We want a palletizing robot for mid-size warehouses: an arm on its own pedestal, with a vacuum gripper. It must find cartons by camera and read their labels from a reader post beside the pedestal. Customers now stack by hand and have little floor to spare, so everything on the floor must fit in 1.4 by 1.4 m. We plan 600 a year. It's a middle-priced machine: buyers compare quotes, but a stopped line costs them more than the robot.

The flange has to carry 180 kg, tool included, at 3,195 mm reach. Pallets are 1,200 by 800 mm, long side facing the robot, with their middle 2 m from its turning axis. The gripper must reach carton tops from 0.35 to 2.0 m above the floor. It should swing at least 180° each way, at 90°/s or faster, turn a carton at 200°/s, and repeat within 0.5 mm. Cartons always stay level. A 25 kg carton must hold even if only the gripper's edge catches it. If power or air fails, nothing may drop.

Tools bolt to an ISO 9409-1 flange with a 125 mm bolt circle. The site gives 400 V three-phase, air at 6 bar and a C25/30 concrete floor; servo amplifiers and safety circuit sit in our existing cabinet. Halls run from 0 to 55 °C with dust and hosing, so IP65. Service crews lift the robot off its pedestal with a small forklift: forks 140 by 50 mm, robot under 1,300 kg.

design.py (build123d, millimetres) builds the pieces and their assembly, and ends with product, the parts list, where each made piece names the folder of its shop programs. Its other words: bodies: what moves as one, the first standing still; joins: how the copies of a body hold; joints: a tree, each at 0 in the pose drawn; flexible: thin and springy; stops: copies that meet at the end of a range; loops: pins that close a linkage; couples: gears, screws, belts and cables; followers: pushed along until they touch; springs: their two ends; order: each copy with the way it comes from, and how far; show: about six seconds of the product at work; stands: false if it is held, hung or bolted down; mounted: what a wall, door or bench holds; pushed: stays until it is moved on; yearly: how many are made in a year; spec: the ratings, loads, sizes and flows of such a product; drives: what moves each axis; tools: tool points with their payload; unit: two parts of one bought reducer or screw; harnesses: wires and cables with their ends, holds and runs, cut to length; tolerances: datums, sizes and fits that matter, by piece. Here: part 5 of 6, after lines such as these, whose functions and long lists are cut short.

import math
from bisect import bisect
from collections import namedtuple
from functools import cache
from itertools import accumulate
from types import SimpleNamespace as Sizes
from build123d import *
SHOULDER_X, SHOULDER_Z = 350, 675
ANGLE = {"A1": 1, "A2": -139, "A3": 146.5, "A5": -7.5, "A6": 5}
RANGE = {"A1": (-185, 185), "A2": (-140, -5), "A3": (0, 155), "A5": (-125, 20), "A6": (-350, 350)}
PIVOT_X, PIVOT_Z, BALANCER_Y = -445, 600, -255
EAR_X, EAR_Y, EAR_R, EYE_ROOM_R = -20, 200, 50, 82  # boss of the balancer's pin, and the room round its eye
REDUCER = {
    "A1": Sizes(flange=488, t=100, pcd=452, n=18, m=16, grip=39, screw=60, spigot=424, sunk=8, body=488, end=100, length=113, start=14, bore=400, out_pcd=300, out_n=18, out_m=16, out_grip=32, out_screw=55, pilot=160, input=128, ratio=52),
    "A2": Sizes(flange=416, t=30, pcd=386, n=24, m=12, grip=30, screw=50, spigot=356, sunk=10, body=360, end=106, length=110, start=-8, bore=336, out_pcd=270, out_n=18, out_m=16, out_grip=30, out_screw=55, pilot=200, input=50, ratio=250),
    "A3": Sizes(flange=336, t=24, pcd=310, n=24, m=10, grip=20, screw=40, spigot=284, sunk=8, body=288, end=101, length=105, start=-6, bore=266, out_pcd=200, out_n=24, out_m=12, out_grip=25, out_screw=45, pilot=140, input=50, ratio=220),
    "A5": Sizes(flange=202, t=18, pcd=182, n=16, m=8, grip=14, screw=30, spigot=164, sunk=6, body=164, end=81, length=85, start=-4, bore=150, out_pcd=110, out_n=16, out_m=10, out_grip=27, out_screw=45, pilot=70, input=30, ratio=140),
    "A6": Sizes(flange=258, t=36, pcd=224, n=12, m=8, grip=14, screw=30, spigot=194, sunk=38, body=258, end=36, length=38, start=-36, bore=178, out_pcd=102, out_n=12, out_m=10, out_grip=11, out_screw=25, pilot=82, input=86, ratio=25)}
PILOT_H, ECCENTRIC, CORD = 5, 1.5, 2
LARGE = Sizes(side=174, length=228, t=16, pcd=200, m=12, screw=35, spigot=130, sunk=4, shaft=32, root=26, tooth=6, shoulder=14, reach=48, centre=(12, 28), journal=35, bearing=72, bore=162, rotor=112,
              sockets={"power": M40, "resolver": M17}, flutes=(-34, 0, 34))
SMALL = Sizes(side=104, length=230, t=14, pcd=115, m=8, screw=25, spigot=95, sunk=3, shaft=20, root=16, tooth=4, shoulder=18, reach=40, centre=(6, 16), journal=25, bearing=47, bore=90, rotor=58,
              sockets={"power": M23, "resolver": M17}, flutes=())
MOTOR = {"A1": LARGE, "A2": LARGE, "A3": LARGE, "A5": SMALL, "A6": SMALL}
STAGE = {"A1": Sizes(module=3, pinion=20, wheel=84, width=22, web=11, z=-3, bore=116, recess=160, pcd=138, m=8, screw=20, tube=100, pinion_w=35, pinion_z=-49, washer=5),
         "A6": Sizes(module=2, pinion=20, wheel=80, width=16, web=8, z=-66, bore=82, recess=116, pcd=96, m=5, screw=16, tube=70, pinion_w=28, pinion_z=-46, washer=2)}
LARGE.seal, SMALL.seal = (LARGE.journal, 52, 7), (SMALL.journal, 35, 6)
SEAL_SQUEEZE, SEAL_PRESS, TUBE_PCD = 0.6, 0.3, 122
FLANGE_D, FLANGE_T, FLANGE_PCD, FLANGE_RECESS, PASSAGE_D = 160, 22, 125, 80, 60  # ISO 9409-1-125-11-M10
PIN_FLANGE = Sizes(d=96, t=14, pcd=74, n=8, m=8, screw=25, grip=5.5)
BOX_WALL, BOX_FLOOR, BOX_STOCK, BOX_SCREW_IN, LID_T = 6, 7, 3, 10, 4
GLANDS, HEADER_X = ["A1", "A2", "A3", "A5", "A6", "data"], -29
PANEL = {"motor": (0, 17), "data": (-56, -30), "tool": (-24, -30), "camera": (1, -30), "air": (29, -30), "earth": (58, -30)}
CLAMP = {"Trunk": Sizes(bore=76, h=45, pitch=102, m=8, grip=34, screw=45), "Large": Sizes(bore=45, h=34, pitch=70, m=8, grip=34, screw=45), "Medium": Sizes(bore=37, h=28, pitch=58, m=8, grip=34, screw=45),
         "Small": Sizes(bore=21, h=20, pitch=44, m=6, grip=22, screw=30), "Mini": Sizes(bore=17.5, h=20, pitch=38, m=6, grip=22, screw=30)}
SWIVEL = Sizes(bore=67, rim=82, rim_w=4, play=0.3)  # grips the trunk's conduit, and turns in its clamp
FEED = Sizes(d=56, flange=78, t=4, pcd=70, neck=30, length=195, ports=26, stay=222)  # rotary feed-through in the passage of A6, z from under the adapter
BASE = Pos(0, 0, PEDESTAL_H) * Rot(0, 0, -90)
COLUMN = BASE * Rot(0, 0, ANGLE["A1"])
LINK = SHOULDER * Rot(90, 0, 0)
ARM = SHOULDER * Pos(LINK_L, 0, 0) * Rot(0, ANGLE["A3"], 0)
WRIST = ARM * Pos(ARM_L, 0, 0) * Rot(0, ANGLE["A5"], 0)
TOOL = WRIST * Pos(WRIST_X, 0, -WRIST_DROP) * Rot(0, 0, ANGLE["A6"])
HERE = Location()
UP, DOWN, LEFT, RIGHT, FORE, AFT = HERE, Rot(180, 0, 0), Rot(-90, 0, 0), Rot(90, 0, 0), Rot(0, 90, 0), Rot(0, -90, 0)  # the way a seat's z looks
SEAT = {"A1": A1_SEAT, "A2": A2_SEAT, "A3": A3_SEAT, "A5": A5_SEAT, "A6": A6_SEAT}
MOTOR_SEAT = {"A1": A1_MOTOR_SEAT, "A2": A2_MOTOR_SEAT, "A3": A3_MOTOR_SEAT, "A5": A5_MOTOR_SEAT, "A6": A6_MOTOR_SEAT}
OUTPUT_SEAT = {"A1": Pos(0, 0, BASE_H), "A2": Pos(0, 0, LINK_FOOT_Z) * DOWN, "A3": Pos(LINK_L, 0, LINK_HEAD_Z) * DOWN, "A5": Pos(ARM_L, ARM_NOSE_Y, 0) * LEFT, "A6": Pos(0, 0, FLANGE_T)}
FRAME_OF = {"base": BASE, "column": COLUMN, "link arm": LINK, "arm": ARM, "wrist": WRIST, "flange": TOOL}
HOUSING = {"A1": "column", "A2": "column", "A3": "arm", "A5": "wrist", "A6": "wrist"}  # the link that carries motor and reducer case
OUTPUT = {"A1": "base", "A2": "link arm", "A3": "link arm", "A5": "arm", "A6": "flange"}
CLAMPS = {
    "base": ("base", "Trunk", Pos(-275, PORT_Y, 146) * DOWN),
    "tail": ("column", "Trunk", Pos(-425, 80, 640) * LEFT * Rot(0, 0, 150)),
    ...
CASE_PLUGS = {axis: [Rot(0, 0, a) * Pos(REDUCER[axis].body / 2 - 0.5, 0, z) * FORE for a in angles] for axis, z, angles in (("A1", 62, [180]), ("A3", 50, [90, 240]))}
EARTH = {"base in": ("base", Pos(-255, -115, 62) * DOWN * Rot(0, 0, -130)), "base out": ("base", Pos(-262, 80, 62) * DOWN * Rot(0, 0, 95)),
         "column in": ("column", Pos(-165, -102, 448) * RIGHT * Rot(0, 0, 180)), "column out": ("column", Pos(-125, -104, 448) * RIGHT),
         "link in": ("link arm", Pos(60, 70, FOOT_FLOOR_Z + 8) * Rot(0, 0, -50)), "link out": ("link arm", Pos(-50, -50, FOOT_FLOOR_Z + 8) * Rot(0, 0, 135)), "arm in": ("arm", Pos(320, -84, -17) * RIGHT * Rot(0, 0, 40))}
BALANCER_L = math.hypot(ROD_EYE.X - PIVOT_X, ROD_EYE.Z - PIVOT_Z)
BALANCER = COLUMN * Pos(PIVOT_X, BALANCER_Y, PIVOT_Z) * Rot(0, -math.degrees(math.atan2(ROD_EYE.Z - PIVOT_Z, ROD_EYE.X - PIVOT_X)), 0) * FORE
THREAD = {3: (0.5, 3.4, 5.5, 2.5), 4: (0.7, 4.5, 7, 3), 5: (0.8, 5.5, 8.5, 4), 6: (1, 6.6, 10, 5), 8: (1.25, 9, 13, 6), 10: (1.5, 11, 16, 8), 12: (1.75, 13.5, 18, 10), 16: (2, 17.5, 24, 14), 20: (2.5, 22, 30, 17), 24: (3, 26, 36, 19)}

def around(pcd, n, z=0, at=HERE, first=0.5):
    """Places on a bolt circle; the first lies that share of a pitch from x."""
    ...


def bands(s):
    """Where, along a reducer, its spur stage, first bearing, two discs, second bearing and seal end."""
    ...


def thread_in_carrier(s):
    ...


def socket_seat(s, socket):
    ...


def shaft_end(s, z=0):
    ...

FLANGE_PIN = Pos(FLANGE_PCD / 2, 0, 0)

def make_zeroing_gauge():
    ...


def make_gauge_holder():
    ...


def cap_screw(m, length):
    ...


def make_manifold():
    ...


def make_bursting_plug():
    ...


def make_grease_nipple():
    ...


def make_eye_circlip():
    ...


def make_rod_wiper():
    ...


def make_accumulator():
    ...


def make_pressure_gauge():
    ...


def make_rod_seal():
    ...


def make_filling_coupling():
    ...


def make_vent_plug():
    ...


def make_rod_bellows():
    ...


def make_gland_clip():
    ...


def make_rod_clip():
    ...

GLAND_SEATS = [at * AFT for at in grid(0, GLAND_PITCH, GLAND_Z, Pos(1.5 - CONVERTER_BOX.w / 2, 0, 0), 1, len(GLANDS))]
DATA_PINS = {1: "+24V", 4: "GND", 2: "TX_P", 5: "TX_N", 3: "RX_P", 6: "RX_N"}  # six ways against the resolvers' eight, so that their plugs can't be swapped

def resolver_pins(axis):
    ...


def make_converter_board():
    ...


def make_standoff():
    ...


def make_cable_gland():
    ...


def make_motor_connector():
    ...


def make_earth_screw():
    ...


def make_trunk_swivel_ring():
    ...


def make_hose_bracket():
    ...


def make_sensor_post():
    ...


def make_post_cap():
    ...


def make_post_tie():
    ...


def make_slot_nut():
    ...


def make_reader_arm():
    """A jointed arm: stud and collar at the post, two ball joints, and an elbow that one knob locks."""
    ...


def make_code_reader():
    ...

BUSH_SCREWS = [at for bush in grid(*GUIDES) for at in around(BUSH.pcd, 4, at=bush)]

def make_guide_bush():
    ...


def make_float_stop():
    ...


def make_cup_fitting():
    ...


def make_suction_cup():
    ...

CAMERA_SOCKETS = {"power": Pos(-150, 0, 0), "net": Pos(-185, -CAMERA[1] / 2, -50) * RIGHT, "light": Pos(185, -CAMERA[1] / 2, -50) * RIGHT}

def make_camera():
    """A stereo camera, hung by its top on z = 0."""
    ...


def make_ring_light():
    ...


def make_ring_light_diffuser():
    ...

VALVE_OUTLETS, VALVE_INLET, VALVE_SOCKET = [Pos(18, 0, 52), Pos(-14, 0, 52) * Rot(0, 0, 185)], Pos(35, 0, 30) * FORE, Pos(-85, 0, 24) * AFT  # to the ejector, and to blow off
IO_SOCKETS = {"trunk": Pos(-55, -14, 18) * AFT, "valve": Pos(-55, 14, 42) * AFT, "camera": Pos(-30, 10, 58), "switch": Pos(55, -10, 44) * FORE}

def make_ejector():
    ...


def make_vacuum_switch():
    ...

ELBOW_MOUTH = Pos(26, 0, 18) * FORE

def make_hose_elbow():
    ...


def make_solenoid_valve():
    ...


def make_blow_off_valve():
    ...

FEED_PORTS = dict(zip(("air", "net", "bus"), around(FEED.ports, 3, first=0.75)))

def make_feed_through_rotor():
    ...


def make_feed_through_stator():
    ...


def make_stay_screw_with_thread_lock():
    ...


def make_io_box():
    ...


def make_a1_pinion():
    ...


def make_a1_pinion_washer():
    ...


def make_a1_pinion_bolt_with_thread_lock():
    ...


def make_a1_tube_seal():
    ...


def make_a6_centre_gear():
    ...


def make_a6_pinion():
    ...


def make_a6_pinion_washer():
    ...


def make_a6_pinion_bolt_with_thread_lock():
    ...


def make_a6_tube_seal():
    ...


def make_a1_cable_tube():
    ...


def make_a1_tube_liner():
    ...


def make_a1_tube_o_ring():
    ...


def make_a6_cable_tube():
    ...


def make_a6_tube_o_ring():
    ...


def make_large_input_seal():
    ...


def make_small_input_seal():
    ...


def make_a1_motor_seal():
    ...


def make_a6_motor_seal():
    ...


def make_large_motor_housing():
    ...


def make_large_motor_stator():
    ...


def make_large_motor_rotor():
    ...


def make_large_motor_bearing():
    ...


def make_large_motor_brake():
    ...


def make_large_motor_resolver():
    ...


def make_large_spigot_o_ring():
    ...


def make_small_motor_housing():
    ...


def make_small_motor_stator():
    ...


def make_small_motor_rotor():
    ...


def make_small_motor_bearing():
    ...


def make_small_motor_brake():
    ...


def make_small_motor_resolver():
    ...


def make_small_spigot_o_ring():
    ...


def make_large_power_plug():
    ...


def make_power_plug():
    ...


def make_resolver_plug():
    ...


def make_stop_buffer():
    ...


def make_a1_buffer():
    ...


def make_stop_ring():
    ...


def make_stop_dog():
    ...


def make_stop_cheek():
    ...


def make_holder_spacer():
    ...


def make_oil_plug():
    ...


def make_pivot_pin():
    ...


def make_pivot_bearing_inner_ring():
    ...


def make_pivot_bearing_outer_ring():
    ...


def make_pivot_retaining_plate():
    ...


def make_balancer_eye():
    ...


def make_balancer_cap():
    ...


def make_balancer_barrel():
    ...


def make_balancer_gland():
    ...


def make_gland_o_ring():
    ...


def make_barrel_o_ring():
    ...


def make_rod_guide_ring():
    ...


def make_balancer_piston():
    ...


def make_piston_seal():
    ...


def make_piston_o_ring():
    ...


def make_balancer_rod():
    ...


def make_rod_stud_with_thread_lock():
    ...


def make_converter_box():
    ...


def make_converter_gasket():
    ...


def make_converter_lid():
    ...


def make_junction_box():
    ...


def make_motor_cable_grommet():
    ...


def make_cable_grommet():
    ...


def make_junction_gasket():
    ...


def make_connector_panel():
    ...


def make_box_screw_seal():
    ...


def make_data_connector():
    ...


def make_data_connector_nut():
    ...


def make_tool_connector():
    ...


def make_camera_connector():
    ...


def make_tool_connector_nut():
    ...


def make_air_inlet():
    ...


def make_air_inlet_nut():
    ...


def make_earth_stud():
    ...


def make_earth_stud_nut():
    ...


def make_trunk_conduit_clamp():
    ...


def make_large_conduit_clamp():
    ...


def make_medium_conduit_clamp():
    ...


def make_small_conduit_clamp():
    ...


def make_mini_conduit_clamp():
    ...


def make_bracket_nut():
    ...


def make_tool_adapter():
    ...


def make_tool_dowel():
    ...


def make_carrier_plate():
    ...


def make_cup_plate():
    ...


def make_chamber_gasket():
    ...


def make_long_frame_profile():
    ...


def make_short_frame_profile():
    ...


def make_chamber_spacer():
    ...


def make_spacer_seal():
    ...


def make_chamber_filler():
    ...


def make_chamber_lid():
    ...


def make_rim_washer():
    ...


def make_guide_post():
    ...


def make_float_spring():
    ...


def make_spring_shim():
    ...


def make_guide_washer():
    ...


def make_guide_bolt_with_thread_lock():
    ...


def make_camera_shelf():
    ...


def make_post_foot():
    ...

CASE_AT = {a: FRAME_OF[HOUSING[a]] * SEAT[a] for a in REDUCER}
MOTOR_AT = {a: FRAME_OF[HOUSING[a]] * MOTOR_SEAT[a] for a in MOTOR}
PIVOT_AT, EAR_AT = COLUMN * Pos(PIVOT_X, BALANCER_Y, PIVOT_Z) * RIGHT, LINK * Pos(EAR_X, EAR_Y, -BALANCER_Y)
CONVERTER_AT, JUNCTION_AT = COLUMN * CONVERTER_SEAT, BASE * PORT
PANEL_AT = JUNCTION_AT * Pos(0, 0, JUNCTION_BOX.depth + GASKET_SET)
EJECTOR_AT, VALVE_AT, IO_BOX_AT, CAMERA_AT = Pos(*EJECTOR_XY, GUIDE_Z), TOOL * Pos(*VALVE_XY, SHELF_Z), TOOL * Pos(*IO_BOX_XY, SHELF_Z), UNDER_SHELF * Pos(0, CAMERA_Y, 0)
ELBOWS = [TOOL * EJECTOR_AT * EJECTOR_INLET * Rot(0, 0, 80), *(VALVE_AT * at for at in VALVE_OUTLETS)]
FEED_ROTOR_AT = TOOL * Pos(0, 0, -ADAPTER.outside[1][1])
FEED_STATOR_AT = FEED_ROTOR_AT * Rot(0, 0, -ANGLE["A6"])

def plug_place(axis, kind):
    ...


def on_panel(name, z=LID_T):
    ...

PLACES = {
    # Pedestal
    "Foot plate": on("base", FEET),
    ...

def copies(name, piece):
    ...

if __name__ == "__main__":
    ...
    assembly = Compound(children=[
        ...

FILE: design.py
        *copies("A1 gear screw", cap_screw(STAGE["A1"].m, STAGE["A1"].screw)),  # A1 gear screw
        *copies("A1 pinion", make_a1_pinion()),  # A1 pinion
        *copies("A1 pinion washer", make_a1_pinion_washer()),  # A1 pinion washer
        *copies("A1 pinion bolt with thread lock", make_a1_pinion_bolt_with_thread_lock()),  # A1 pinion bolt with thread lock
        *copies("A1 tube seal", make_a1_tube_seal()),  # A1 tube seal
        *copies("A6 centre gear", make_a6_centre_gear()),  # A6 centre gear
        *copies("A6 gear screw", cap_screw(STAGE["A6"].m, STAGE["A6"].screw)),  # A6 gear screw
        *copies("A6 pinion", make_a6_pinion()),  # A6 pinion
        *copies("A6 pinion washer", make_a6_pinion_washer()),  # A6 pinion washer
        *copies("A6 pinion bolt with thread lock", make_a6_pinion_bolt_with_thread_lock()),  # A6 pinion bolt with thread lock
        *copies("A6 tube seal", make_a6_tube_seal()),  # A6 tube seal
        *copies("A1 cable tube", make_a1_cable_tube()),  # A1 cable tube
        *copies("A1 tube liner", make_a1_tube_liner()),  # A1 tube liner
        *copies("A1 tube O-ring", make_a1_tube_o_ring()),  # A1 tube O-ring
        *copies("Tube screw", cap_screw(6, 20)),  # Tube screw
        *copies("A6 cable tube", make_a6_cable_tube()),  # A6 cable tube
        *copies("A6 tube O-ring", make_a6_tube_o_ring()),  # A6 tube O-ring
        *copies("Large input seal", make_large_input_seal()),  # Large input seal
        *copies("Small input seal", make_small_input_seal()),  # Small input seal
        *copies("A1 motor seal", make_a1_motor_seal()),  # A1 motor seal
        *copies("A6 motor seal", make_a6_motor_seal()),  # A6 motor seal
        *copies("Large motor housing", make_large_motor_housing()),  # Large motor housing
        *copies("Large motor stator", make_large_motor_stator()),  # Large motor stator
        *copies("Large motor rotor", make_large_motor_rotor()),  # Large motor rotor
        *copies("Large motor bearing", make_large_motor_bearing()),  # Large motor bearing
        *copies("Large motor brake", make_large_motor_brake()),  # Large motor brake
        *copies("Large motor resolver", make_large_motor_resolver()),  # Large motor resolver
        *copies("Large spigot O-ring", make_large_spigot_o_ring()),  # Large spigot O-ring
        *copies("Large motor screw", cap_screw(LARGE.m, LARGE.screw)),  # Large motor screw
        *copies("Small motor housing", make_small_motor_housing()),  # Small motor housing
        *copies("Small motor stator", make_small_motor_stator()),  # Small motor stator
        *copies("Small motor rotor", make_small_motor_rotor()),  # Small motor rotor
        *copies("Small motor bearing", make_small_motor_bearing()),  # Small motor bearing
        *copies("Small motor brake", make_small_motor_brake()),  # Small motor brake
        *copies("Small motor resolver", make_small_motor_resolver()),  # Small motor resolver
        *copies("Small spigot O-ring", make_small_spigot_o_ring()),  # Small spigot O-ring
        *copies("Small motor screw", cap_screw(SMALL.m, SMALL.screw)),  # Small motor screw
        *copies("Large power plug", make_large_power_plug()),  # Large power plug
        *copies("Power plug", make_power_plug()),  # Power plug
        *copies("Resolver plug", make_resolver_plug()),  # Resolver plug
        *copies("Stop buffer", make_stop_buffer()),  # Stop buffer
        *copies("A1 buffer", make_a1_buffer()),  # A1 buffer
        *copies("Stop ring", make_stop_ring()),  # Stop ring
        *copies("Stop dog", make_stop_dog()),  # Stop dog
        *copies("Stop cheek", make_stop_cheek()),  # Stop cheek
        *copies("Zeroing gauge", make_zeroing_gauge()),  # Zeroing gauge
        *copies("Gauge holder", make_gauge_holder()),  # Gauge holder
        *copies("Holder spacer", make_holder_spacer()),  # Holder spacer
        *copies("A1 holder screw", cap_screw(6, 30)),  # A1 holder screw
        *copies("A6 holder screw", cap_screw(6, 70)),  # A6 holder screw
        *copies("Oil plug", make_oil_plug()),  # Oil plug
        *copies("Pivot pin", make_pivot_pin()),  # Pivot pin
        *copies("Pin flange screw", cap_screw(PIN_FLANGE.m, PIN_FLANGE.screw)),  # Pin flange screw
        *copies("Pivot bearing inner ring", make_pivot_bearing_inner_ring()),  # Pivot bearing inner ring
        *copies("Pivot bearing outer ring", make_pivot_bearing_outer_ring()),  # Pivot bearing outer ring
        *copies("Pivot retaining plate", make_pivot_retaining_plate()),  # Pivot retaining plate
        *copies("Pivot screw with thread lock", cap_screw(12, 35)),  # Pivot screw with thread lock
        *copies("Balancer eye", make_balancer_eye()),  # Balancer eye
        *copies("Eye circlip", make_eye_circlip()),  # Eye circlip
        *copies("Grease nipple", make_grease_nipple()),  # Grease nipple
        *copies("Balancer cap", make_balancer_cap()),  # Balancer cap
        *copies("Vent plug", make_vent_plug()),  # Vent plug
        *copies("Balancer barrel", make_balancer_barrel()),  # Balancer barrel
        *copies("Balancer manifold", make_manifold()),  # Balancer manifold
        *copies("Balancer gland", make_balancer_gland()),  # Balancer gland
        *copies("Gland O-ring", make_gland_o_ring()),  # Gland O-ring
        *copies("Barrel O-ring", make_barrel_o_ring()),  # Barrel O-ring
        *copies("Rod seal", make_rod_seal()),  # Rod seal
        *copies("Rod guide ring", make_rod_guide_ring()),  # Rod guide ring
        *copies("Rod wiper", make_rod_wiper()),  # Rod wiper
        *copies("Balancer piston", make_balancer_piston()),  # Balancer piston
        *copies("Piston seal", make_piston_seal()),  # Piston seal
        *copies("Piston O-ring", make_piston_o_ring()),  # Piston O-ring
        *copies("Piston screw with thread lock", cap_screw(16, 40)),  # Piston screw with thread lock
        *copies("Balancer rod", make_balancer_rod()),  # Balancer rod
        *copies("Rod stud with thread lock", make_rod_stud_with_thread_lock()),  # Rod stud with thread lock
        *copies("Rod bellows", make_rod_bellows()),  # Rod bellows
        *copies("Gland clip", make_gland_clip()),  # Gland clip
        *copies("Rod clip", make_rod_clip()),  # Rod clip
        *copies("Accumulator", make_accumulator()),  # Accumulator
        *copies("Bursting plug", make_bursting_plug()),  # Bursting plug
        *copies("Pressure gauge", make_pressure_gauge()),  # Pressure gauge
        *copies("Filling coupling", make_filling_coupling()),  # Filling coupling
        *copies("Converter box", make_converter_box()),  # Converter box
        *copies("Converter gasket", make_converter_gasket()),  # Converter gasket
        *copies("Converter lid", make_converter_lid()),  # Converter lid
        *copies("Standoff", make_standoff()),  # Standoff
        *copies("Converter board", make_converter_board()),  # Converter board
        *copies("Board screw", cap_screw(3, 6)),  # Board screw
        *copies("Cable gland", make_cable_gland()),  # Cable gland
        *copies("Junction box", make_junction_box()),  # Junction box
        *copies("Motor cable grommet", make_motor_cable_grommet()),  # Motor cable grommet
        *copies("Cable grommet", make_cable_grommet()),  # Cable grommet
        *copies("Junction gasket", make_junction_gasket()),  # Junction gasket
        *copies("Connector panel", make_connector_panel()),  # Connector panel
        *copies("Box screw seal", make_box_screw_seal()),  # Box screw seal
        *copies("Box screw", cap_screw(6, 16)),  # Box screw
        *copies("Lid screw", cap_screw(5, 16)),  # Lid screw
        *copies("Motor connector", make_motor_connector()),  # Motor connector
        *copies("Connector screw", cap_screw(4, 10)),  # Connector screw
        *copies("Data connector", make_data_connector()),  # Data connector
        *copies("Data connector nut", make_data_connector_nut()),  # Data connector nut
        *copies("Tool connector", make_tool_connector()),  # Tool connector
        *copies("Camera connector", make_camera_connector()),  # Camera connector
        *copies("Tool connector nut", make_tool_connector_nut()),  # Tool connector nut
        *copies("Air inlet", make_air_inlet()),  # Air inlet
        *copies("Air inlet nut", make_air_inlet_nut()),  # Air inlet nut
        *copies("Earth stud", make_earth_stud()),  # Earth stud
        *copies("Earth stud nut", make_earth_stud_nut()),  # Earth stud nut
        *copies("Earth screw", make_earth_screw()),  # Earth screw
        *copies("Trunk conduit clamp", make_trunk_conduit_clamp()),  # Trunk conduit clamp
        *copies("Trunk swivel ring", make_trunk_swivel_ring()),  # Trunk swivel ring
        *copies("Trunk clamp screw", cap_screw(CLAMP["Trunk"].m, CLAMP["Trunk"].screw)),  # Trunk clamp screw
        *copies("Large conduit clamp", make_large_conduit_clamp()),  # Large conduit clamp
        *copies("Large clamp screw", cap_screw(CLAMP["Large"].m, CLAMP["Large"].screw)),  # Large clamp screw
        *copies("Medium conduit clamp", make_medium_conduit_clamp()),  # Medium conduit clamp
        *copies("Medium clamp screw", cap_screw(CLAMP["Medium"].m, CLAMP["Medium"].screw)),  # Medium clamp screw
        *copies("Small conduit clamp", make_small_conduit_clamp()),  # Small conduit clamp
        *copies("Small clamp screw", cap_screw(CLAMP["Small"].m, CLAMP["Small"].screw)),  # Small clamp screw
        *copies("Mini conduit clamp", make_mini_conduit_clamp()),  # Mini conduit clamp
        *copies("Mini clamp screw", cap_screw(CLAMP["Mini"].m, CLAMP["Mini"].screw)),  # Mini clamp screw
        *copies("Hose bracket", make_hose_bracket()),  # Hose bracket
        *copies("Bracket nut", make_bracket_nut()),  # Bracket nut
        *copies("Bracket screw with thread lock", cap_screw(6, 16)),  # Bracket screw with thread lock
        *copies("Tool adapter", make_tool_adapter()),  # Tool adapter
        *copies("Tool dowel", make_tool_dowel()),  # Tool dowel
        *copies("Carrier plate", make_carrier_plate()),  # Carrier plate
        *copies("Tool screw", cap_screw(10, 55)),  # Tool screw
        *copies("Feed-through rotor", make_feed_through_rotor()),  # Feed-through rotor
        *copies("Feed-through stator", make_feed_through_stator()),  # Feed-through stator
        *copies("Feed-through screw", cap_screw(4, 12)),  # Feed-through screw
        *copies("Stay screw with thread lock", make_stay_screw_with_thread_lock()),  # Stay screw with thread lock
        *copies("Guide bush", make_guide_bush()),  # Guide bush
        *copies("Bush screw", cap_screw(5, 20)),  # Bush screw
        *copies("Float stop", make_float_stop()),  # Float stop
        *copies("Cup plate", make_cup_plate()),  # Cup plate
        *copies("Chamber gasket", make_chamber_gasket()),  # Chamber gasket
        *copies("Long frame profile", make_long_frame_profile()),  # Long frame profile
        *copies("Short frame profile", make_short_frame_profile()),  # Short frame profile
        *copies("Chamber spacer", make_chamber_spacer()),  # Chamber spacer
        *copies("Spacer seal", make_spacer_seal()),  # Spacer seal
        *copies("Chamber filler", make_chamber_filler()),  # Chamber filler
        *copies("Chamber lid", make_chamber_lid()),  # Chamber lid
        *copies("Rim washer", make_rim_washer()),  # Rim washer
        *copies("Rim screw", cap_screw(6, 50)),  # Rim screw
        *copies("Guide post", make_guide_post()),  # Guide post
        *copies("Guide screw", cap_screw(8, 65)),  # Guide screw
        *copies("Float spring", make_float_spring()),  # Float spring
        *copies("Spring shim", make_spring_shim()),  # Spring shim
        *copies("Guide washer", make_guide_washer()),  # Guide washer
        *copies("Guide bolt with thread lock", make_guide_bolt_with_thread_lock()),  # Guide bolt with thread lock
        *copies("Cup fitting", make_cup_fitting()),  # Cup fitting
        *copies("Suction cup", make_suction_cup()),  # Suction cup
        *copies("Ejector", make_ejector()),  # Ejector
        *copies("Vacuum switch", make_vacuum_switch()),  # Vacuum switch
        *copies("Blow-off valve", make_blow_off_valve()),  # Blow-off valve
        *copies("Hose elbow", make_hose_elbow()),  # Hose elbow
        *copies("Camera shelf", make_camera_shelf()),  # Camera shelf
        *copies("Solenoid valve", make_solenoid_valve()),  # Solenoid valve
        *copies("IO box", make_io_box()),  # IO box
        *copies("Camera", make_camera()),  # Camera
        *copies("Ring light", make_ring_light()),  # Ring light
        *copies("Ring light diffuser", make_ring_light_diffuser()),  # Ring light diffuser
        *copies("Light screw", cap_screw(5, 16)),  # Light screw
        *copies("Shelf screw", cap_screw(6, 20)),  # Shelf screw
        *copies("Post foot", make_post_foot()),  # Post foot
        *copies("Sensor post", make_sensor_post()),  # Sensor post
        *copies("Post screw", cap_screw(8, 20)),  # Post screw
        *copies("Slot nut", make_slot_nut()),  # Slot nut
        *copies("Post cap", make_post_cap()),  # Post cap
        *copies("Post tie", make_post_tie()),  # Post tie
        *copies("Reader arm", make_reader_arm()),  # Reader arm
        *copies("Code reader", make_code_reader()),  # Code reader
    ])


# ======== The product
IRON, A356, STEEL, C45, CRMO, GEAR_STEEL, SHAFTING = "ductile iron", "aluminium A356", "mild steel S235", "steel C45", "alloy steel 42CrMo4", "case-hardening steel 16MnCr5", "hardened shaft steel"
S355, WEAR_STEEL, ALUMINIUM, SHEET_ALUMINIUM, EXTRUSION, NBR = "structural steel S355", "wear steel 450 HB", "aluminium 6061-T6", "aluminium 5052-H32", "aluminium 6063-T6", "rubber NBR"
ORANGE, BLACK = "#f4581c paint", "black paint"
CUP, RING_LIGHT = "bellows suction cup 52 mm, 2.5 folds, silicone, 70 N, on a G1/4 stem with sealing ring that shuts itself when the cup is uncovered", "LED ring light 190 mm, 24 V 10 W, fed by the camera"
ROLLER_BEARING, FEED_THROUGH = "sealed spherical roller bearing 40 x 80 x 28 with grease groove, 98 kN", "rotary feed-through 56 mm: air 10 bar, slip rings 4 x 2 A and Gigabit Ethernet, IP65"
TRUNK_HOLDER = f"split conduit holder {SWIVEL.bore} mm with swivel ring, polyamide"
REDUCER_PARTS = {"case": "reducer case", "carrier": "reducer carrier", "disc": "cycloid disc", "bearing": "main bearing", "seal": "output seal", "input": "reducer input"}
REDUCER_GRAMS = {"A1": (46000, 44000, 10000, 2400, 400, 2000), "A2": (18000, 39000, 10000, 2300, 350, 700), "A3": (10500, 23000, 5800, 1400, 250, 1700), "A5": (3200, 5800, 1400, 350, 60, 300), "A6": (8600, 5600, 1300, 420, 70, 900)}
MOTOR_PARTS = ("housing", "stator", "rotor", "bearing", "brake", "resolver")
LARGE.name = "AC servo motor 400 V 7.5 kW at 3000 rpm, 36 N m and 26 A at standstill, 90 N m peak, 84 V per 1000 rpm, 4500 rpm at most, with resolver, temperature sensor and 24 V brake 50 N m"
SMALL.name = "AC servo motor 400 V 2.4 kW at 3000 rpm, 10 N m and 7.2 A at standstill, 25 N m peak, 84 V per 1000 rpm, 4500 rpm at most, with resolver, temperature sensor and 24 V brake 14 N m"
LARGE.grams, SMALL.grams = (5300, 10000, 10000, 280, 2200, 250), (2100, 3500, 2600, 100, 700, 120)
LARGE.plugs, SMALL.plugs = ({"power": power, "resolver": "Resolver plug"} for power in ("Large power plug", "Power plug"))


def point(at, x=0, y=0, z=0):
    return [round(v, 3) for v in (at * Pos(x, y, z)).position]


def way(at, x=0, y=0, z=1):
    return [round(v, 6) for v in ((at * Pos(x, y, z)).position - at.position).normalized()]


def named(piece, tag=None):
    return [f"{piece}-{k + 1}" for k, place in enumerate(PLACES[piece]) if tag in (None, place.tag)]


def made(folder, material, finish, threads=()):
    return {"folder": folder, "material": material, "finish": finish, **({"threads": threads} if threads else {})}


def bought(name, grams, finish="steel", threads=(), material="steel C45"):
    return {"bought": name, "grams": grams, "finish": finish, "material": material, **({"threads": threads} if threads else {})}


def thread(male, d, pitch, at, length):
    return {"male": male, "d": d, "pitch": pitch, "from": point(at), "to": point(at, z=-length)}


def turned_threads(piece):
    return [thread(male, d, pitch, Pos(0, 0, z1), z1 - z0) for male, d, pitch, z0, z1 in piece.threads]


def feet(xy, screws):
    return [thread(False, 6, 1, Pos(*xy, 0).inverse() * at * DOWN, 14) for at in screws]


def cap(m, length):
    return {"bought": f"ISO4762 M{m}x{length}", "finish": "blackened steel"}

def spigot_ring(s):
    return {"bought": f"ORING {s.spigot}x{CORD}"}


def shaft_seal(sizes, grams):
    return bought("rotary shaft seal %d x %d x %d, type A, fkm" % sizes, grams, "black rubber", material="rubber FKM")


def buffer(s, grams, finish):
    return bought(f"polyurethane stop buffer {s.d} x {s.h}, 90 Shore A, stud M{s.m}", grams, finish, [thread(True, s.m, THREAD[s.m][0], HERE, s.stud)], "TPU")


def reducer(axis, part):
    s, threads = REDUCER[axis], []
    if part == "carrier":
        threads = [thread(False, s.out_m, THREAD[s.out_m][0], at, thread_in_carrier(s)) for at in around(s.out_pcd, s.out_n, s.length)]
        threads += [thread(False, 6, 1, at, 14) for at in around(TUBE_PCD, 4, s.length + PILOT_H) if axis == "A1"]
    elif part == "input" and axis in STAGE:
        g = STAGE[axis]
        threads = [thread(False, g.m, THREAD[g.m][0], at * DOWN, g.screw - g.web + 2) for at in around(g.pcd, 6, g.z)]
    elif part == "case":
        threads = [thread(False, 16, 1.5, at, 16) for at in CASE_PLUGS.get(axis, ())]
    name = f"cycloidal reducer {s.flange} mm, {s.ratio}:1, {'hollow, ' * (axis in STAGE)}oil-filled, with angular-contact main bearings"
    return bought(name, dict(zip(REDUCER_PARTS, REDUCER_GRAMS[axis]))[part], {"case": ORANGE, "seal": "black rubber"}.get(part, "steel"), threads, "rubber FKM" if part == "seal" else CRMO)


def motor(s, part):
    threads = [thread(True, socket.d, 1, socket_seat(s, socket), 9) for socket in s.sockets.values() if part == "housing"]
    threads += [thread(False, s.centre[0], THREAD[s.centre[0]][0], shaft_end(s), s.centre[1])] * (part == "rotor")
    return bought(s.name, s.grams[MOTOR_PARTS.index(part)], {"housing": "#1e1e26 paint", "stator": "copper"}.get(part, "steel"), threads, A356 if part == "housing" else C45)


def of_motor(axis, piece):
    return ("Large " if MOTOR[axis] is LARGE else "Small ") + piece


def motor_copy(axis, piece):
    return named(of_motor(axis, piece), axis)[0]


# ---- Order of assembly. The counterbalancer is fitted empty; it and the gearboxes are filled last.
def put(piece, tag=None, travel=70, side=1):
    """Steps that bring the copies in along their own z, one step for each direction."""
    steps = {}
    for copy, place in zip(named(piece), PLACES[piece]):
        if tag in (None, place.tag):
            steps.setdefault(tuple(way(place.at, z=side)), []).append(copy)
    return [{"put": names, "from": list(direction), "travel": travel} for direction, names in steps.items()]


def bring(names, at, travel, z=1):
    return [{"put": names, "from": way(at, z=z), "travel": travel}]


def lead_in(copy, *moves):
    """A way in of several straight moves (direction, length), listed from the copy's place outward."""
    return [{"put": [copy], "path": [[length * v for v in way(at)] for at, length in moves]}]


def first(*names):
    return [{"put": list(names)}]


def aside(name, steps, at, travel, z=1):
    return [{"group": name, "steps": steps}, *bring(["@" + name], at, travel, z)]


def fit_reducer(a, seal):
    steps = first(*(c for part in REDUCER_PARTS.values() for c in named(f"{a} {part}"))) + put(f"{a} case O-ring", travel=130, side=-1)
    steps += put(f"{a} centre gear") + put(f"{a} gear screw") if a in STAGE else []
    steps = aside(f"{a} reducer", steps, CASE_AT[a], 160) + put(f"{a} case screw", travel=130)
    return put(seal, a, 120) + steps if a in STAGE else steps + put(seal, a, 40, -1)


def fit_motor(a):
    steps = first(*(c for part in MOTOR_PARTS for c in named(of_motor(a, "motor " + part), a))) + put(of_motor(a, "spigot O-ring"), a, side=-1)
    steps += put(f"{a} motor seal") + put(f"{a} pinion", side=-1) + put(f"{a} pinion washer") + put(f"{a} pinion bolt with thread lock") if a in STAGE else []
    return aside(f"{a} motor", steps, MOTOR_AT[a], 260 if a == "A2" else 70) + put(of_motor(a, "motor screw"), a, 280) + put(MOTOR[a].plugs["power"], a, 12) + put("Resolver plug", a, 12)


def fit_clamps(*names):
    steps = []
    for name in names:
        link, size, seat = CLAMPS[name]
        steps += bring(named(f"{size} conduit clamp", name) + named("Trunk swivel ring", name), FRAME_OF[link] * seat, 50) + put(f"{size} clamp screw", name, 50)
    return steps


def fit_eye(k, side):
    rings = [f"Pivot bearing {ring} ring-{k}" for ring in ("inner", "outer")]
    return aside(f"eye {k}", first(f"Balancer eye-{k}") + bring(rings, PIVOT_AT, 50) + bring([f"Eye circlip-{k}"], PIVOT_AT, 20), BALANCER, 40, side)


PEDESTAL_STEPS = [*first(*named("Foot plate")), *put("Pedestal leg"), *bring(named("Gusset"), UP, 60), *(s for rail in named("Pedestal rail") for s in bring([rail], UP, 900)), *put("Top pad"), *put("Round locating pin"), *put("Flattened pin")]
POST_STEPS = [*first("Post foot-1"), *put("Sensor post"), *put("Post screw"), *bring(["Slot nut-1"], UP, 110), *put("Post cap"),
              *aside("reader", first("Reader arm-1") + bring(["Code reader-1"], AFT, 20), RIGHT, 30), {"put": named("Post tie"), "in_place": "tied"}]
STOP_STEPS = [*first("Stop ring-1"), *put("Stop dog"), *put("Stop cheek", travel=20)]
BASE_STEPS = [*first("Base-1"), *put("A1 buffer", travel=30), *aside("trailing stop", STOP_STEPS, UP, 150), *put("Earth screw", "base", 20), *fit_clamps("base")]
FOOT_STEPS = [*first("Column-1"), *put("Pivot pin", "column"), *put("Pin flange screw", "column"), *put("Earth screw", "column", 20), *fit_clamps("tail", "spine", "keel", "deck"), *put("A1 dowel"), *fit_reducer("A1", "A1 tube seal"),
              *aside("cable tube", first("A1 cable tube-1") + put("A1 tube O-ring", travel=200), DOWN, 210), *put("Tube screw"), *put("A1 tube liner", travel=140),
              *aside("base", BASE_STEPS, DOWN, 140), *put("A1 carrier screw"), *put("Gauge holder", "base"), *put("A1 holder screw"), *put("Zeroing gauge", "base")]
WRIST_STEPS = [*first("Wrist body-1"), *fit_reducer("A6", "A6 tube seal"), *aside("flange", first("Tool flange-1") + put("A6 cable tube") + put("A6 tube O-ring", travel=160), DOWN, 180), *put("A6 carrier screw"),
               *fit_reducer("A5", "Small input seal"), *put("Oil plug", "wrist", 20), *put("Holder spacer"), *bring(["Gauge holder-2"], DOWN, 40), *put("A6 holder screw"), *put("Zeroing gauge", "wrist"), *fit_clamps("neck"),
               *aside("hose bracket", first("Hose bracket-1") + fit_clamps("passage", "side") + put("Bracket nut", travel=15), UP, 40), *put("Bracket screw with thread lock"), *fit_motor("A6"), *fit_motor("A5")]
ARM_STEPS = [*first("Arm-1"), *fit_reducer("A3", "Large input seal"), *fit_motor("A3"), *put("Oil plug", "arm", 20), *put("Zeroing gauge", "arm"), *put("Earth screw", "arm", 20), *put("Stop buffer", "arm", 20), *fit_clamps("elbow", "middle", "nose", "A3")]
GLAND_STEPS = [*first("Balancer gland-1"), *put("Rod seal", side=-1), *put("Rod guide ring", travel=90, side=-1), *put("Rod wiper"), *put("Gland O-ring", travel=100, side=-1), *put("Barrel O-ring", side=-1)]
# The rod's eye is tightened against a key in the piston screw, while the barrel is still open. The gland is tightened last, with the manifold square to the rear eye.
BALANCER_STEPS = [*first("Balancer barrel-1"), *aside("piston", first("Balancer piston-1") + put("Piston O-ring") + put("Balancer rod") + put("Piston screw with thread lock") + put("Piston seal", side=-1), BALANCER, 520, -1),
                  *put("Balancer manifold", travel=300), *aside("gland", GLAND_STEPS, BALANCER, 340), *put("Gland clip", travel=300), *put("Rod bellows", travel=300), *put("Rod clip"), *put("Rod stud with thread lock"),
                  *fit_eye(2, 1), *put("Balancer cap", side=-1), *fit_eye(1, -1), *put("Grease nipple", travel=20),
                  *put("Accumulator", travel=20), *put("Bursting plug", travel=20), *put("Pressure gauge"), *put("Filling coupling"), *put("Vent plug", travel=10)]
CUP_FRAME_STEPS = [*first("Cup plate-1"), *bring(["Chamber gasket-1"], UP, 30), *put("Long frame profile"), *put("Short frame profile"),
                   *put("Spacer seal", "lower"), *put("Chamber spacer"), *put("Spacer seal", "upper"), *bring(["Chamber gasket-2"], UP, 30),
                   *aside("lid", first("Chamber lid-1") + bring(["Chamber filler-1"], DOWN, 30) + bring(["Chamber filler-2"], DOWN, 30), UP, 70),
                   *put("Rim washer"), *put("Rim screw"), *put("Guide post"), *put("Guide screw"), *put("Float spring", travel=160), *put("Spring shim", travel=90), *bring(named("Cup fitting") + named("Suction cup"), DOWN, 20),
                   *put("Ejector"), *put("Vacuum switch", travel=20), *put("Blow-off valve"), *put("Hose elbow", "cup frame")]
SHELF_STEPS = [*first("Camera shelf-1"), *put("Solenoid valve"), *put("IO box"), *put("Shelf screw", "units"), *put("Hose elbow", "flange"), *fit_clamps("shelf"), *put("Camera", side=-1), *put("Shelf screw", "camera"),
               *bring(["Ring light-1", "Ring light diffuser-1"], DOWN, 30), *put("Light screw")]
PANEL_STEPS = [*first("Connector panel-1"), *put("Motor connector"), *put("Connector screw"), *put("Camera connector"), *(s for piece in ("Data connector", "Tool connector", "Air inlet", "Earth stud") for s in put(piece) + put(piece + " nut", "base")),
               *put("Earth stud nut", "lug")]
ORDER = [*PEDESTAL_STEPS, *aside("post", POST_STEPS, UP, 100), *put("Anchor rod"), *put("Anchor washer"), *put("Anchor nut"),
         *aside("column", FOOT_STEPS, UP, 100), *put("Base washer"), *put("Base bolt"),
         *fit_reducer("A2", "Large input seal"), *put("Oil plug", "column", 20), *put("Zeroing gauge", "column"), *fit_motor("A1"), *fit_motor("A2"),
         *aside("converter box", first("Converter box-1") + put("Cable gland") + put("Standoff") + put("Converter board") + put("Board screw"), CONVERTER_AT, 60), *put("Box screw seal", "column"), *put("Box screw", "column"),
         *aside("junction box", first("Junction box-1") + put("Cable grommet") + put("Motor cable grommet"), JUNCTION_AT, 70), *put("Box screw seal", "base", 90), *put("Box screw", "base", 90), *put("Junction gasket"),
         *aside("link arm", first("Link arm-1") + put("Stop buffer", "link arm", 20) + put("Earth screw", "link arm", 20) + put("Pivot pin", "link arm") + put("Pin flange screw", "link arm"), LINK, 220), *put("A2 carrier screw"), *fit_clamps("foot", "head"),
         *aside("arm", ARM_STEPS, LINK, 150, -1), *put("A3 carrier screw"), *aside("wrist", WRIST_STEPS, LINK, 100, -1), *put("A5 pressure ring", travel=140), *put("A5 carrier screw", travel=140),
         *put("Tool dowel"), *put("Tool adapter", side=-1), *aside("carrier", first("Carrier plate-1") + put("Guide bush") + put("Float stop", side=-1), DOWN, 90), *put("Tool screw"),
         *bring(["Feed-through rotor-1", "Feed-through stator-1"], DOWN, 240), *put("Feed-through screw"), *put("Stay screw with thread lock", travel=35),
         *aside("camera shelf", SHELF_STEPS, DOWN, 90), *put("Shelf screw", "shelf"), *aside("cup frame", CUP_FRAME_STEPS, DOWN, 90),
         *(step for copy, at in zip(named("Bush screw"), BUSH_SCREWS) for step in lead_in(copy, (UP, 60), (TOOL * (LEFT if at.position.Y > 0 else RIGHT), 300))),
         *(step for piece in ("Guide washer", "Guide bolt with thread lock") for copy, side in zip(named(piece), (RIGHT, LEFT) * 2) for step in lead_in(copy, (UP, 22), (TOOL * side, 300))),
         *aside("panel", PANEL_STEPS, PANEL_AT, 45), *put("Lid screw", "base"), *put("Converter gasket"), *put("Converter lid"), *put("Lid screw", "column"),
         *aside("balancer", BALANCER_STEPS, PIVOT_AT, 160), *put("Pivot retaining plate"), *put("Pivot screw with thread lock")]

JOINS = [*([f"Pedestal leg-{k}", f"{piece}-{k}", "weld"] for k in (1, 2, 3, 4) for piece in ("Foot plate", "Top pad")),
         *([f"Pedestal rail-{k + 1}", f"Pedestal leg-{(k + j) % 4 + 1}", "weld"] for k in range(8) for j in (0, 1)),
         *([f"Pedestal rail-{k + 5}", f"Top pad-{(k + j) % 4 + 1}", "weld"] for k in range(4) for j in (0, 1)),  # fillets to the upper rails close each pad's seam round its bolts
         *([f"Gusset-{k + 1}", f"{piece}-{k // 2 + 1}", "weld"] for k in range(8) for piece in ("Foot plate", "Pedestal leg")),
         *([copy, "Stop ring-1", "weld"] for copy in named("Stop dog") + named("Stop cheek")),
         ["Round locating pin-1", "Top pad-1", "press"], ["Flattened pin-1", "Top pad-3", "press"], ["Post cap-1", "Sensor post-1", "press"],  # the ribs by which the cap grips are left out
         ["A1 tube seal-1", "Column-1", "press"], ["Large input seal-1", "Column-1", "press"], ["Large input seal-2", "Arm-1", "press"], ["Small input seal-1", "Wrist body-1", "press"], ["A6 tube seal-1", "Wrist body-1", "press"],
         *([f"{a} motor seal-1", motor_copy(a, "motor housing"), "press"] for a in STAGE),
         ["A1 tube liner-1", "A1 cable tube-1", "press"], ["A6 cable tube-1", "Tool flange-1", "press"], ["Pivot pin-1", "Column-1", "press"], ["Pivot pin-2", "Link arm-1", "press"], *([f"Pivot bearing outer ring-{k}", f"Balancer eye-{k}", "press"] for k in (1, 2)),
         *([long, short, "glue"] for long in named("Long frame profile") for short in named("Short frame profile")),  # the mitres are bonded airtight
         ["Chamber filler-1", "Chamber lid-1", "glue"], ["Chamber filler-2", "Chamber filler-1", "glue"],
         ["Rod bellows-1", "Balancer rod-1", "crimp"], ["Rod clip-1", "Rod bellows-1", "clamp"], *([tie, "Sensor post-1", "tie"] for tie in named("Post tie"))]


def hinge(name, parent, child, at, **more):
    return {"name": name, "type": "hinge", "on": parent, "moves": child, "at": point(at), "axis": way(at), **more}


def main_axis(name, parent, child, flip=DOWN):
    return hinge(name, parent, child, CASE_AT[name] * Pos(0, 0, bands(REDUCER[name])[2]) * flip, range=[end - ANGLE[name] for end in RANGE[name]])


def seat_tolerances(link, position, *more):
    """The registers for reducers and motors are H7. The datums are face and register of the reducer that is in line with its motor."""
    seats = [*((SEAT[a], REDUCER[a].spigot) for a in sorted(REDUCER, key=lambda a: a in STAGE) if HOUSING[a] == link), *((OUTPUT_SEAT[a], s.pilot) for a, s in REDUCER.items() if OUTPUT[a] == link),
             *((MOTOR_SEAT[a], s.spigot) for a, s in MOTOR.items() if HOUSING[a] == link)]
    features = [{"at": point(at, d / 2, 0, -2.5), "size": "H7", "position": position, "ra": 1.6} for at, d in seats]
    return {"general": "ISO 2768-mK", "datums": [point(seats[0][0], seats[0][1] / 2 + 3), features[0]["at"]], "features": [*features, *more]}


TOLERANCES = {"Base": seat_tolerances("base", 0.06), "Column": seat_tolerances("column", 0.12), "Link arm": seat_tolerances("link arm", 0.2), "Arm": seat_tolerances("arm", 0.2),
              "Wrist body": seat_tolerances("wrist", 0.1),
              "Tool flange": seat_tolerances("flange", 0.06, {"at": point(FLANGE_PIN, z=5), "d": 10, "size": "H7", "position": 0.05},
                                             {"at": [FLANGE_RECESS / 2, 0, 4], "size": "H7"}, {"at": [FLANGE_D / 2, 0, 5], "size": "h8"})}


def balancer_length(a2):
    """From pivot to rod eye at that angle of A2."""
    eye = (Pos(SHOULDER_X, 0, SHOULDER_Z) * Rot(0, a2, 0) * Pos(EAR_X, 0, EAR_Y)).position
    return math.hypot(eye.X - PIVOT_X, eye.Z - PIVOT_Z)


def posed(seconds, a1, a2, a3, a6, press=0):
    return {"move": {**{a: v - ANGLE[a] for a, v in zip(ANGLE, (a1, a2, a3, -a2 - a3, a6))}, "float": press}, "seconds": seconds}


STROKE = [balancer_length(a) - BALANCER_L for a in range(RANGE["A2"][0], RANGE["A2"][1] + 1)]
# Rated (lasting, when holding or slow) and peak N m, degrees a second. At top speed the motors give up to 375 V back, and full torque only while they speed up.
DRIVES = {"A1": (6500, 16000, 105), "A2": (7600, 19000, 107), "A3": (6100, 14000, 114), "A5": (1100, 2800, 173), "A6": (800, 2000, 242)}

# ---- Wiring. The cabinet is left out, so everything ends at the base's panel.
# Motors: 3 x 400 V from the cabinet's five servo amplifiers, 26 A (A1 to A3) and 7.2 A (A5, A6), 2.5 times that for the moments of speeding up, by the motor connector and one screened torsion cable each,
# whose fluoropolymer cores bear the heat of the bundle and 149 degrees of twist a metre.
# Brakes: 24 V, 1.2 A each from the cabinet's brake outputs, on two thin cores of the same cables. They close without current; the cabinet's two-channel stop circuit cuts amplifiers and brakes.
# Converter: 24 V, 0.3 A and RS-422 by the data connector. It makes 12 V and 3.3 V, and reads resolver and temperature of each motor on J1 to J5.
# Each resolver (7 V, 50 mA at 8 kHz) has its own driver and series resistors, so a short in one lead leaves the others working.
# Gripper, all by the feed-through in A6: 24 V, 1.5 A and a bus from the tool connector to the IO box, which feeds valve, vacuum switch, camera and light; Ethernet to the camera; air at 6 bar.
# The valve sucks without current and blows off with it. If air or current fail, the two non-return valves keep the chamber's vacuum, and the vacuum switch stops the robot.
# Code reader: 24 V, 0.25 A and Ethernet, into the floor duct.
# Earth: 16 mm2 from the panel's stud to the base and on to the column, 10 mm2 on to link arm and arm; the wrist by the earth cores of its motors, the pedestal by its bare pads under the base's bare feet.
COLOURS = ["brown", "white", "blue", "black", "green", "yellow", "grey", "pink"]
TRUNK = "conduit 34"
# Cores of a motor cable: colour, and contact of the M23 and the M40 servo socket
MOTOR_CORES = {"U": ("brown", 1, "U"), "V": ("black", 2, "V"), "W": ("grey", 6, "W"), "PE": ("green-yellow", 3, "PE"), "BRAKE": ("white 1 mm2", 4, "+"), "BRAKE_0V": ("blue 1 mm2", 5, "-")}
# First contact of each motor and of its brake in the base's connector: 1 to 12 are the three 40 A modules, 13 to 20 the 16 A module, 21 to 32 the 10 A module
BASE_CONTACTS = {"A1": (1, 21), "A2": (5, 23), "A3": (9, 25), "A5": (13, 27), "A6": (17, 29)}
ENDS, HOLDS, CABLES = {}, {}, []


def via(frame, *spots):
    return [point(frame, *spot) for spot in spots]


def m12_plug(copy, at, pins=4, socket=10):
    return {"on": copy, "by": f"M12 {pins}", "at": point(at, z=socket), "out": way(at), "keyed": "numbered sleeve"}


def plain_end(copy, at, by="fitting"):
    return {"on": copy, "by": by, "at": point(at), "out": way(at)}


def cable(kind, d, start, end, nets, pins=None, amps=()):
    cores = [[net, str(pins[k] if pins else k + 1), str(k + 1), COLOURS[k], amps[k] if k < len(amps) else 0.05] for k, net in enumerate(nets) if net]
    return {"kind": kind, "d": d, "from": start, "to": end, "cores": cores}


def m12_cable(kind, d, start, end, supply, signals, amps):
    """A-coded, IEC 60947-5-2: +24 V brown on 1, 0 V blue on 3, signals white on 2 and black on 4."""
    return cable(kind, d, start, end, [f"+24V_{supply}", signals[0], f"0V_{supply}", signals[1]], amps=(amps, 0.05, amps))


def motor_cable(axis):
    large, (power, brake) = MOTOR[axis] is LARGE, BASE_CONTACTS[axis]
    kind, d, amps = ("6x6", 13.5, 26) if large else ("6x1", 7.5, 7.2)
    rows = zip(MOTOR_CORES.items(), (*range(power, power + 4), brake, brake + 1), (amps, amps, amps, 0.05, 1.2, 1.2))
    cores = [[core if core == "PE" else f"{axis}_{core}", str(contact), str(m40 if large else m23), colour, load] for (core, (colour, m23, m40)), contact, load in rows]
    return {"kind": kind + " screened PTFE robot cable", "d": d, "from": "motor", "to": f"{axis} power", "cores": cores}


def ethernet(unit, start, end, pins=None):
    return cable("8x0.14 screened Cat6 robot cable", 6.2, start, end, [f"{unit}_D{pair}_{core}" for pair, core in zip("AABBDDCC", "PNPNPNNP")], pins)


def tool_bus(start, end):
    return m12_cable("4x0.5 screened robot cable", 6.2, start, end, "TOOL", ("BUS_P", "BUS_N"), 1.5)


def hose(start, end):
    return {"kind": "PU hose 8x6", "d": 8, "from": start, "to": end}


def covered(cover, *run):
    return {"via": list(run), "cover": cover}


def patch_cord(name, socket, copy, at, amps, length, *spots, **plug):
    return {"name": name, "ends": {"box": {**m12_plug("IO box-1", IO_BOX_AT * IO_SOCKETS[socket]), **plug}, "unit": m12_plug(copy, at)}, "runs": [["box", length, *via(TOOL, *spots), "unit"]],
            "cables": [m12_cable("4x0.25 screened robot cable", 5, "box", "unit", "TOOL", (socket.upper() + "_A", socket.upper() + "_B"), amps)]}


def valve_hose(name, outlet, end, length, *spots):
    return {"name": name, "ends": {"valve": plain_end(f"Hose elbow-{outlet + 1}", ELBOWS[outlet] * ELBOW_MOUTH), "unit": end},
            "runs": [covered("spiral", "valve", length, *via(TOOL, *spots), "unit")], "cables": [hose("valve", "unit")]}


for name, (link, size, seat) in CLAMPS.items():
    HOLDS[name] = {"by": named("Trunk swivel ring" if size == "Trunk" else f"{size} conduit clamp", name)[0], "at": point(FRAME_OF[link] * seat, z=CLAMP[size].h), "along": way(FRAME_OF[link] * seat, 1, 0, 0)}
HOLDS["base"]["after"] = named("Lid screw", "base")[-1]
TOOL_HOLDS = {"shelf": HOLDS.pop("shelf")}
for k, (name, seat) in enumerate(zip(GLANDS, GLAND_SEATS)):
    HOLDS[f"{name} gland"] = {"by": f"Cable gland-{k + 1}", "at": point(CONVERTER_AT * seat, z=8), "along": way(CONVERTER_AT * seat)}
    ENDS[f"{name} header"] = {"board": "Converter board-1", "ref": f"J{k + 1}", "fitted_in_place": True, "keyed": "each reaches only the header behind its gland"}
for name, by, z in (("motor", "heavy-duty 32", LID_T), ("data", "M23 8", -8), ("tool", "M12 4", -8), ("camera", "M12 8", -8)):
    ENDS[name] = {"on": "Connector panel-1", "drawn": f"{name.title()} connector-1", "by": by, "at": point(on_panel(name, z)), "out": way(PANEL_AT, z=-1), "fitted_in_place": True, "keyed": "coding"}
ENDS["motor"].update(amps=40, mm2=6)  # contacts 1 to 12; those of 16 A carry 7.2 and those of 10 A carry 1.2, on 1 mm2
for k, (axis, size) in enumerate(MOTOR.items()):
    for (kind, socket), pins in zip(size.sockets.items(), (6, 8)):
        ENDS[f"{axis} {kind}"] = {"on": motor_copy(axis, "motor housing"), "drawn": named(size.plugs[kind], axis)[0], "by": f"M{socket.d} {pins}", "keyed": "numbered sleeve",
                                  "at": point(plug_place(axis, kind), socket.reach, 0, socket.axis), "out": way(plug_place(axis, kind), 1, 0, 0)}
    CABLES += [motor_cable(axis), cable("8x0.25 screened robot cable", 6.8, f"{axis} header", f"{axis} resolver", resolver_pins(axis).values(), list(resolver_pins(axis)))]
for name, copy, place in zip(EARTH, named("Earth screw"), PLACES["Earth screw"]):
    ENDS[name] = {"on": copy, "by": "ring M8", "at": point(place.at), "out": way(place.at, 1, 0, 0), "row": way(place.at)}
STATOR_PORTS = {name: FEED_STATOR_AT * at * Pos(0, 0, FEED.length + 4) for name, at in FEED_PORTS.items()}
ROTOR_PORTS = {name: FEED_ROTOR_AT * at * Pos(0, 0, -FEED.t - 6) * DOWN for name, at in FEED_PORTS.items()}
ENDS.update({"air": plain_end("Air inlet-1", on_panel("air", -8) * DOWN), "wrist air": plain_end("Feed-through stator-1", STATOR_PORTS["air"]),
             "wrist bus": m12_plug("Feed-through stator-1", STATOR_PORTS["bus"], socket=0), "wrist net": m12_plug("Feed-through stator-1", STATOR_PORTS["net"], 8, 0),
             "stud": {"on": "Earth stud-1", "by": "ring M8", "at": point(on_panel("earth", -4)), "out": way(PANEL_AT, 0, 1, 0), "row": way(PANEL_AT, z=-1)}})
CABLES += [cable("6x0.25 screened robot cable", 6.8, "data header", "data", DATA_PINS.values(), list(DATA_PINS), (0.3, 0.3)), tool_bus("tool", "wrist bus"), ethernet("CAMERA", "camera", "wrist net"), hose("air", "wrist air")]
EARTH_LEADS = [["PE", f"{start}.1", f"{end}.1", f"{mm2} mm2 green-yellow flex"] for start, end, mm2 in (("stud", "base in", 16), ("base out", "column in", 16), ("column out", "link in", 10), ("link out", "arm in", 10))]
BASE_EARTH_ENDS = {name: ENDS.pop(name) for name in ("stud", "base in")}
RUNS = [covered("tape", "motor", 219, "base"), *([name, length, point(JUNCTION_AT, *PANEL[name], -5), "base"] for name, length in (("data", 230), ("tool", 220), ("camera", 220), ("air", 220))),
        ["base out", 205, *via(BASE, (-275, 25, 58), (-320, 10, 80), (-328, -12, 102)), "base"],
        # The trunk's conduit swivels at both ends, so A1 does not wind it. The greased lines fill under half of it and turn freely through its bends: they share the turn over its whole length.
        covered("conduit 51", "base", 1250, *via(BASE, (-160, -15, 70), (-55, 0, 95), (-15, 8, 210), (-20, 8, 420), (-40, 10, 610), (-110, 45, 720), (-215, 95, 740), (-320, 120, 695)), "tail"),
        ["tail", 535, *via(COLUMN, (-500, 150, 580), (-450, 195, 500), (-350, 130, 505)), "A1 power"],
        ["tail", 495, *via(COLUMN, (-495, 100, 570), (-455, 75, 478), (-365, 55, 480)), "spine"],
        ["spine", 700, *via(COLUMN, (-220, 25, 635), (-100, 60, 665), (20, 95, 650), (150, 95, 590)), "A2 power"],
        ["spine", 680, *via(COLUMN, (-220, 40, 630), (-100, 85, 645), (20, 115, 632), (165, 120, 590), (232, 140, 572)), "A2 resolver"],
        ["spine", 300, *via(COLUMN, (-255, 30, 620), (-262, 50, 660)), "A1 resolver"],
        *(["spine", 540, *via(COLUMN, (-335, 45, 480), (-335, 20, 415), (-300, -70, 395), (-265, -130, 450)), f"{name} gland", 58, f"{name} header"] for name in GLANDS[:2]),
        covered(TRUNK, "tail", 465, *via(COLUMN, (-525, 122, 560), (-520, 135, 460), (-440, 105, 408)), "keel"),
        ["keel", 460, *via(COLUMN, (-370, -65, 435), (-325, -125, 520), (-245, -139, 618)), "data gland", 58, "data header"],
        *(["deck", length, *via(COLUMN, (-130, -152, 468), (-235, -158, 482), (-275, -150, z)), f"{name} gland", 58, f"{name} header"] for name, length, z in zip(GLANDS[2:], (455, 470, 485), (525, 540, 565))),
        ["keel", 290, *via(COLUMN, (-345, -70, 425), (-260, -108, 448)), "column in"], ["column out", 115, "deck"],
        covered(TRUNK, "keel", 466, *via(COLUMN, (-345, -78, 410), (-260, -135, 425), (-130, -142, 436)), "deck"),
        covered(TRUNK, "deck", 945, *via(COLUMN, (100, -210, 436), (240, -275, 432), (385, -300, 455), (465, -300, 550), (440, -280, 655)), "foot"),
        ["foot", 255, *via(LINK, (110, -5, 250), (135, 25, 205), (105, 30, 160)), "link in"], ["link out", 300, *via(LINK, (-100, -5, 165), (-95, -15, 225), (-35, -40, 265)), "foot"],
        covered(TRUNK, "foot", 1125, *via(LINK, (500, 5, 258), (950, 12, 222)), "head"),
        covered(TRUNK, "head", 685, *via(LINK, (1250, 15, 265), (1345, -45, 300), (1325, -145, 262), (1215, -190, 165)), "elbow"),
        ["elbow", 170, *via(ARM, (395, -120, 55), (370, -98, 20)), "arm in"],
        covered("sleeve", "elbow", 550, *via(ARM, (412, -120, 108), (400, -70, 150), (320, 0, 160), (212, 95, 155)), "A3"),
        ["A3", 530, *via(ARM, (140, 128, -60), (50, 140, -150), (-60, 158, -150)), "A3 power"],
        ["A3", 560, *via(ARM, (140, 140, -60), (60, 190, -170), (-60, 250, -150)), "A3 resolver"],
        covered(TRUNK, "elbow", 330, "middle", 281, "nose"),
        covered("sleeve", "nose", 650, *via(WRIST, (-150, -225, 0), (20, -228, -10), (150, -160, -35)), "neck"),
        ["neck", 380, *via(WRIST, (182, 70, -48), (145, 125, -10), (95, 122, 65)), "A5 power"],
        ["neck", 380, *via(WRIST, (186, 75, -52), (150, 140, -10), (110, 165, 70)), "A5 resolver"],
        ["neck", 145, *via(WRIST, (197, 60, -42)), "A6 power"], ["neck", 150, *via(WRIST, (196, 42, -15)), "A6 resolver"],
        covered("conduit 28", "nose", 665, *via(WRIST, (-130, -205, -70), (50, -190, -115), (195, -174, -100)), "side", 310, *via(WRIST, (312, -160, 50), (308, -95, 100), (288, -25, 72)), "passage"),
        *(["passage", length, f"wrist {name}"] for name, length in zip(FEED_PORTS, (90, 45, 45)))]
TOOL_ENDS = {**{name: plain_end("Feed-through rotor-1", at, "fitting" if name == "air" else "lead") for name, at in ROTOR_PORTS.items()}, "valve": plain_end("Solenoid valve-1", VALVE_AT * VALVE_INLET * Pos(0, 0, 18)),
             "IO box": m12_plug("IO box-1", IO_BOX_AT * IO_SOCKETS["trunk"]), "camera": m12_plug("Camera-1", CAMERA_AT * CAMERA_SOCKETS["net"], 8)}
TOOL_RUNS = [*([name, length, *via(TOOL, (0, 55, -88)), "shelf"] for name, length in zip(FEED_PORTS, (200, 215, 215))), ["shelf", 255, *via(TOOL, (-45, 225, -72), (-110, 205, -84), (-165, 205, -90)), "camera"],
             covered("spiral", "shelf", 290, *via(TOOL, (40, 230, -65), (125, 228, -70), (158, 228, -35)), "valve"),
             ["shelf", 305, *via(TOOL, (-45, 226, -63), (-125, 226, -57), (-160, 258, -35)), "IO box"]]
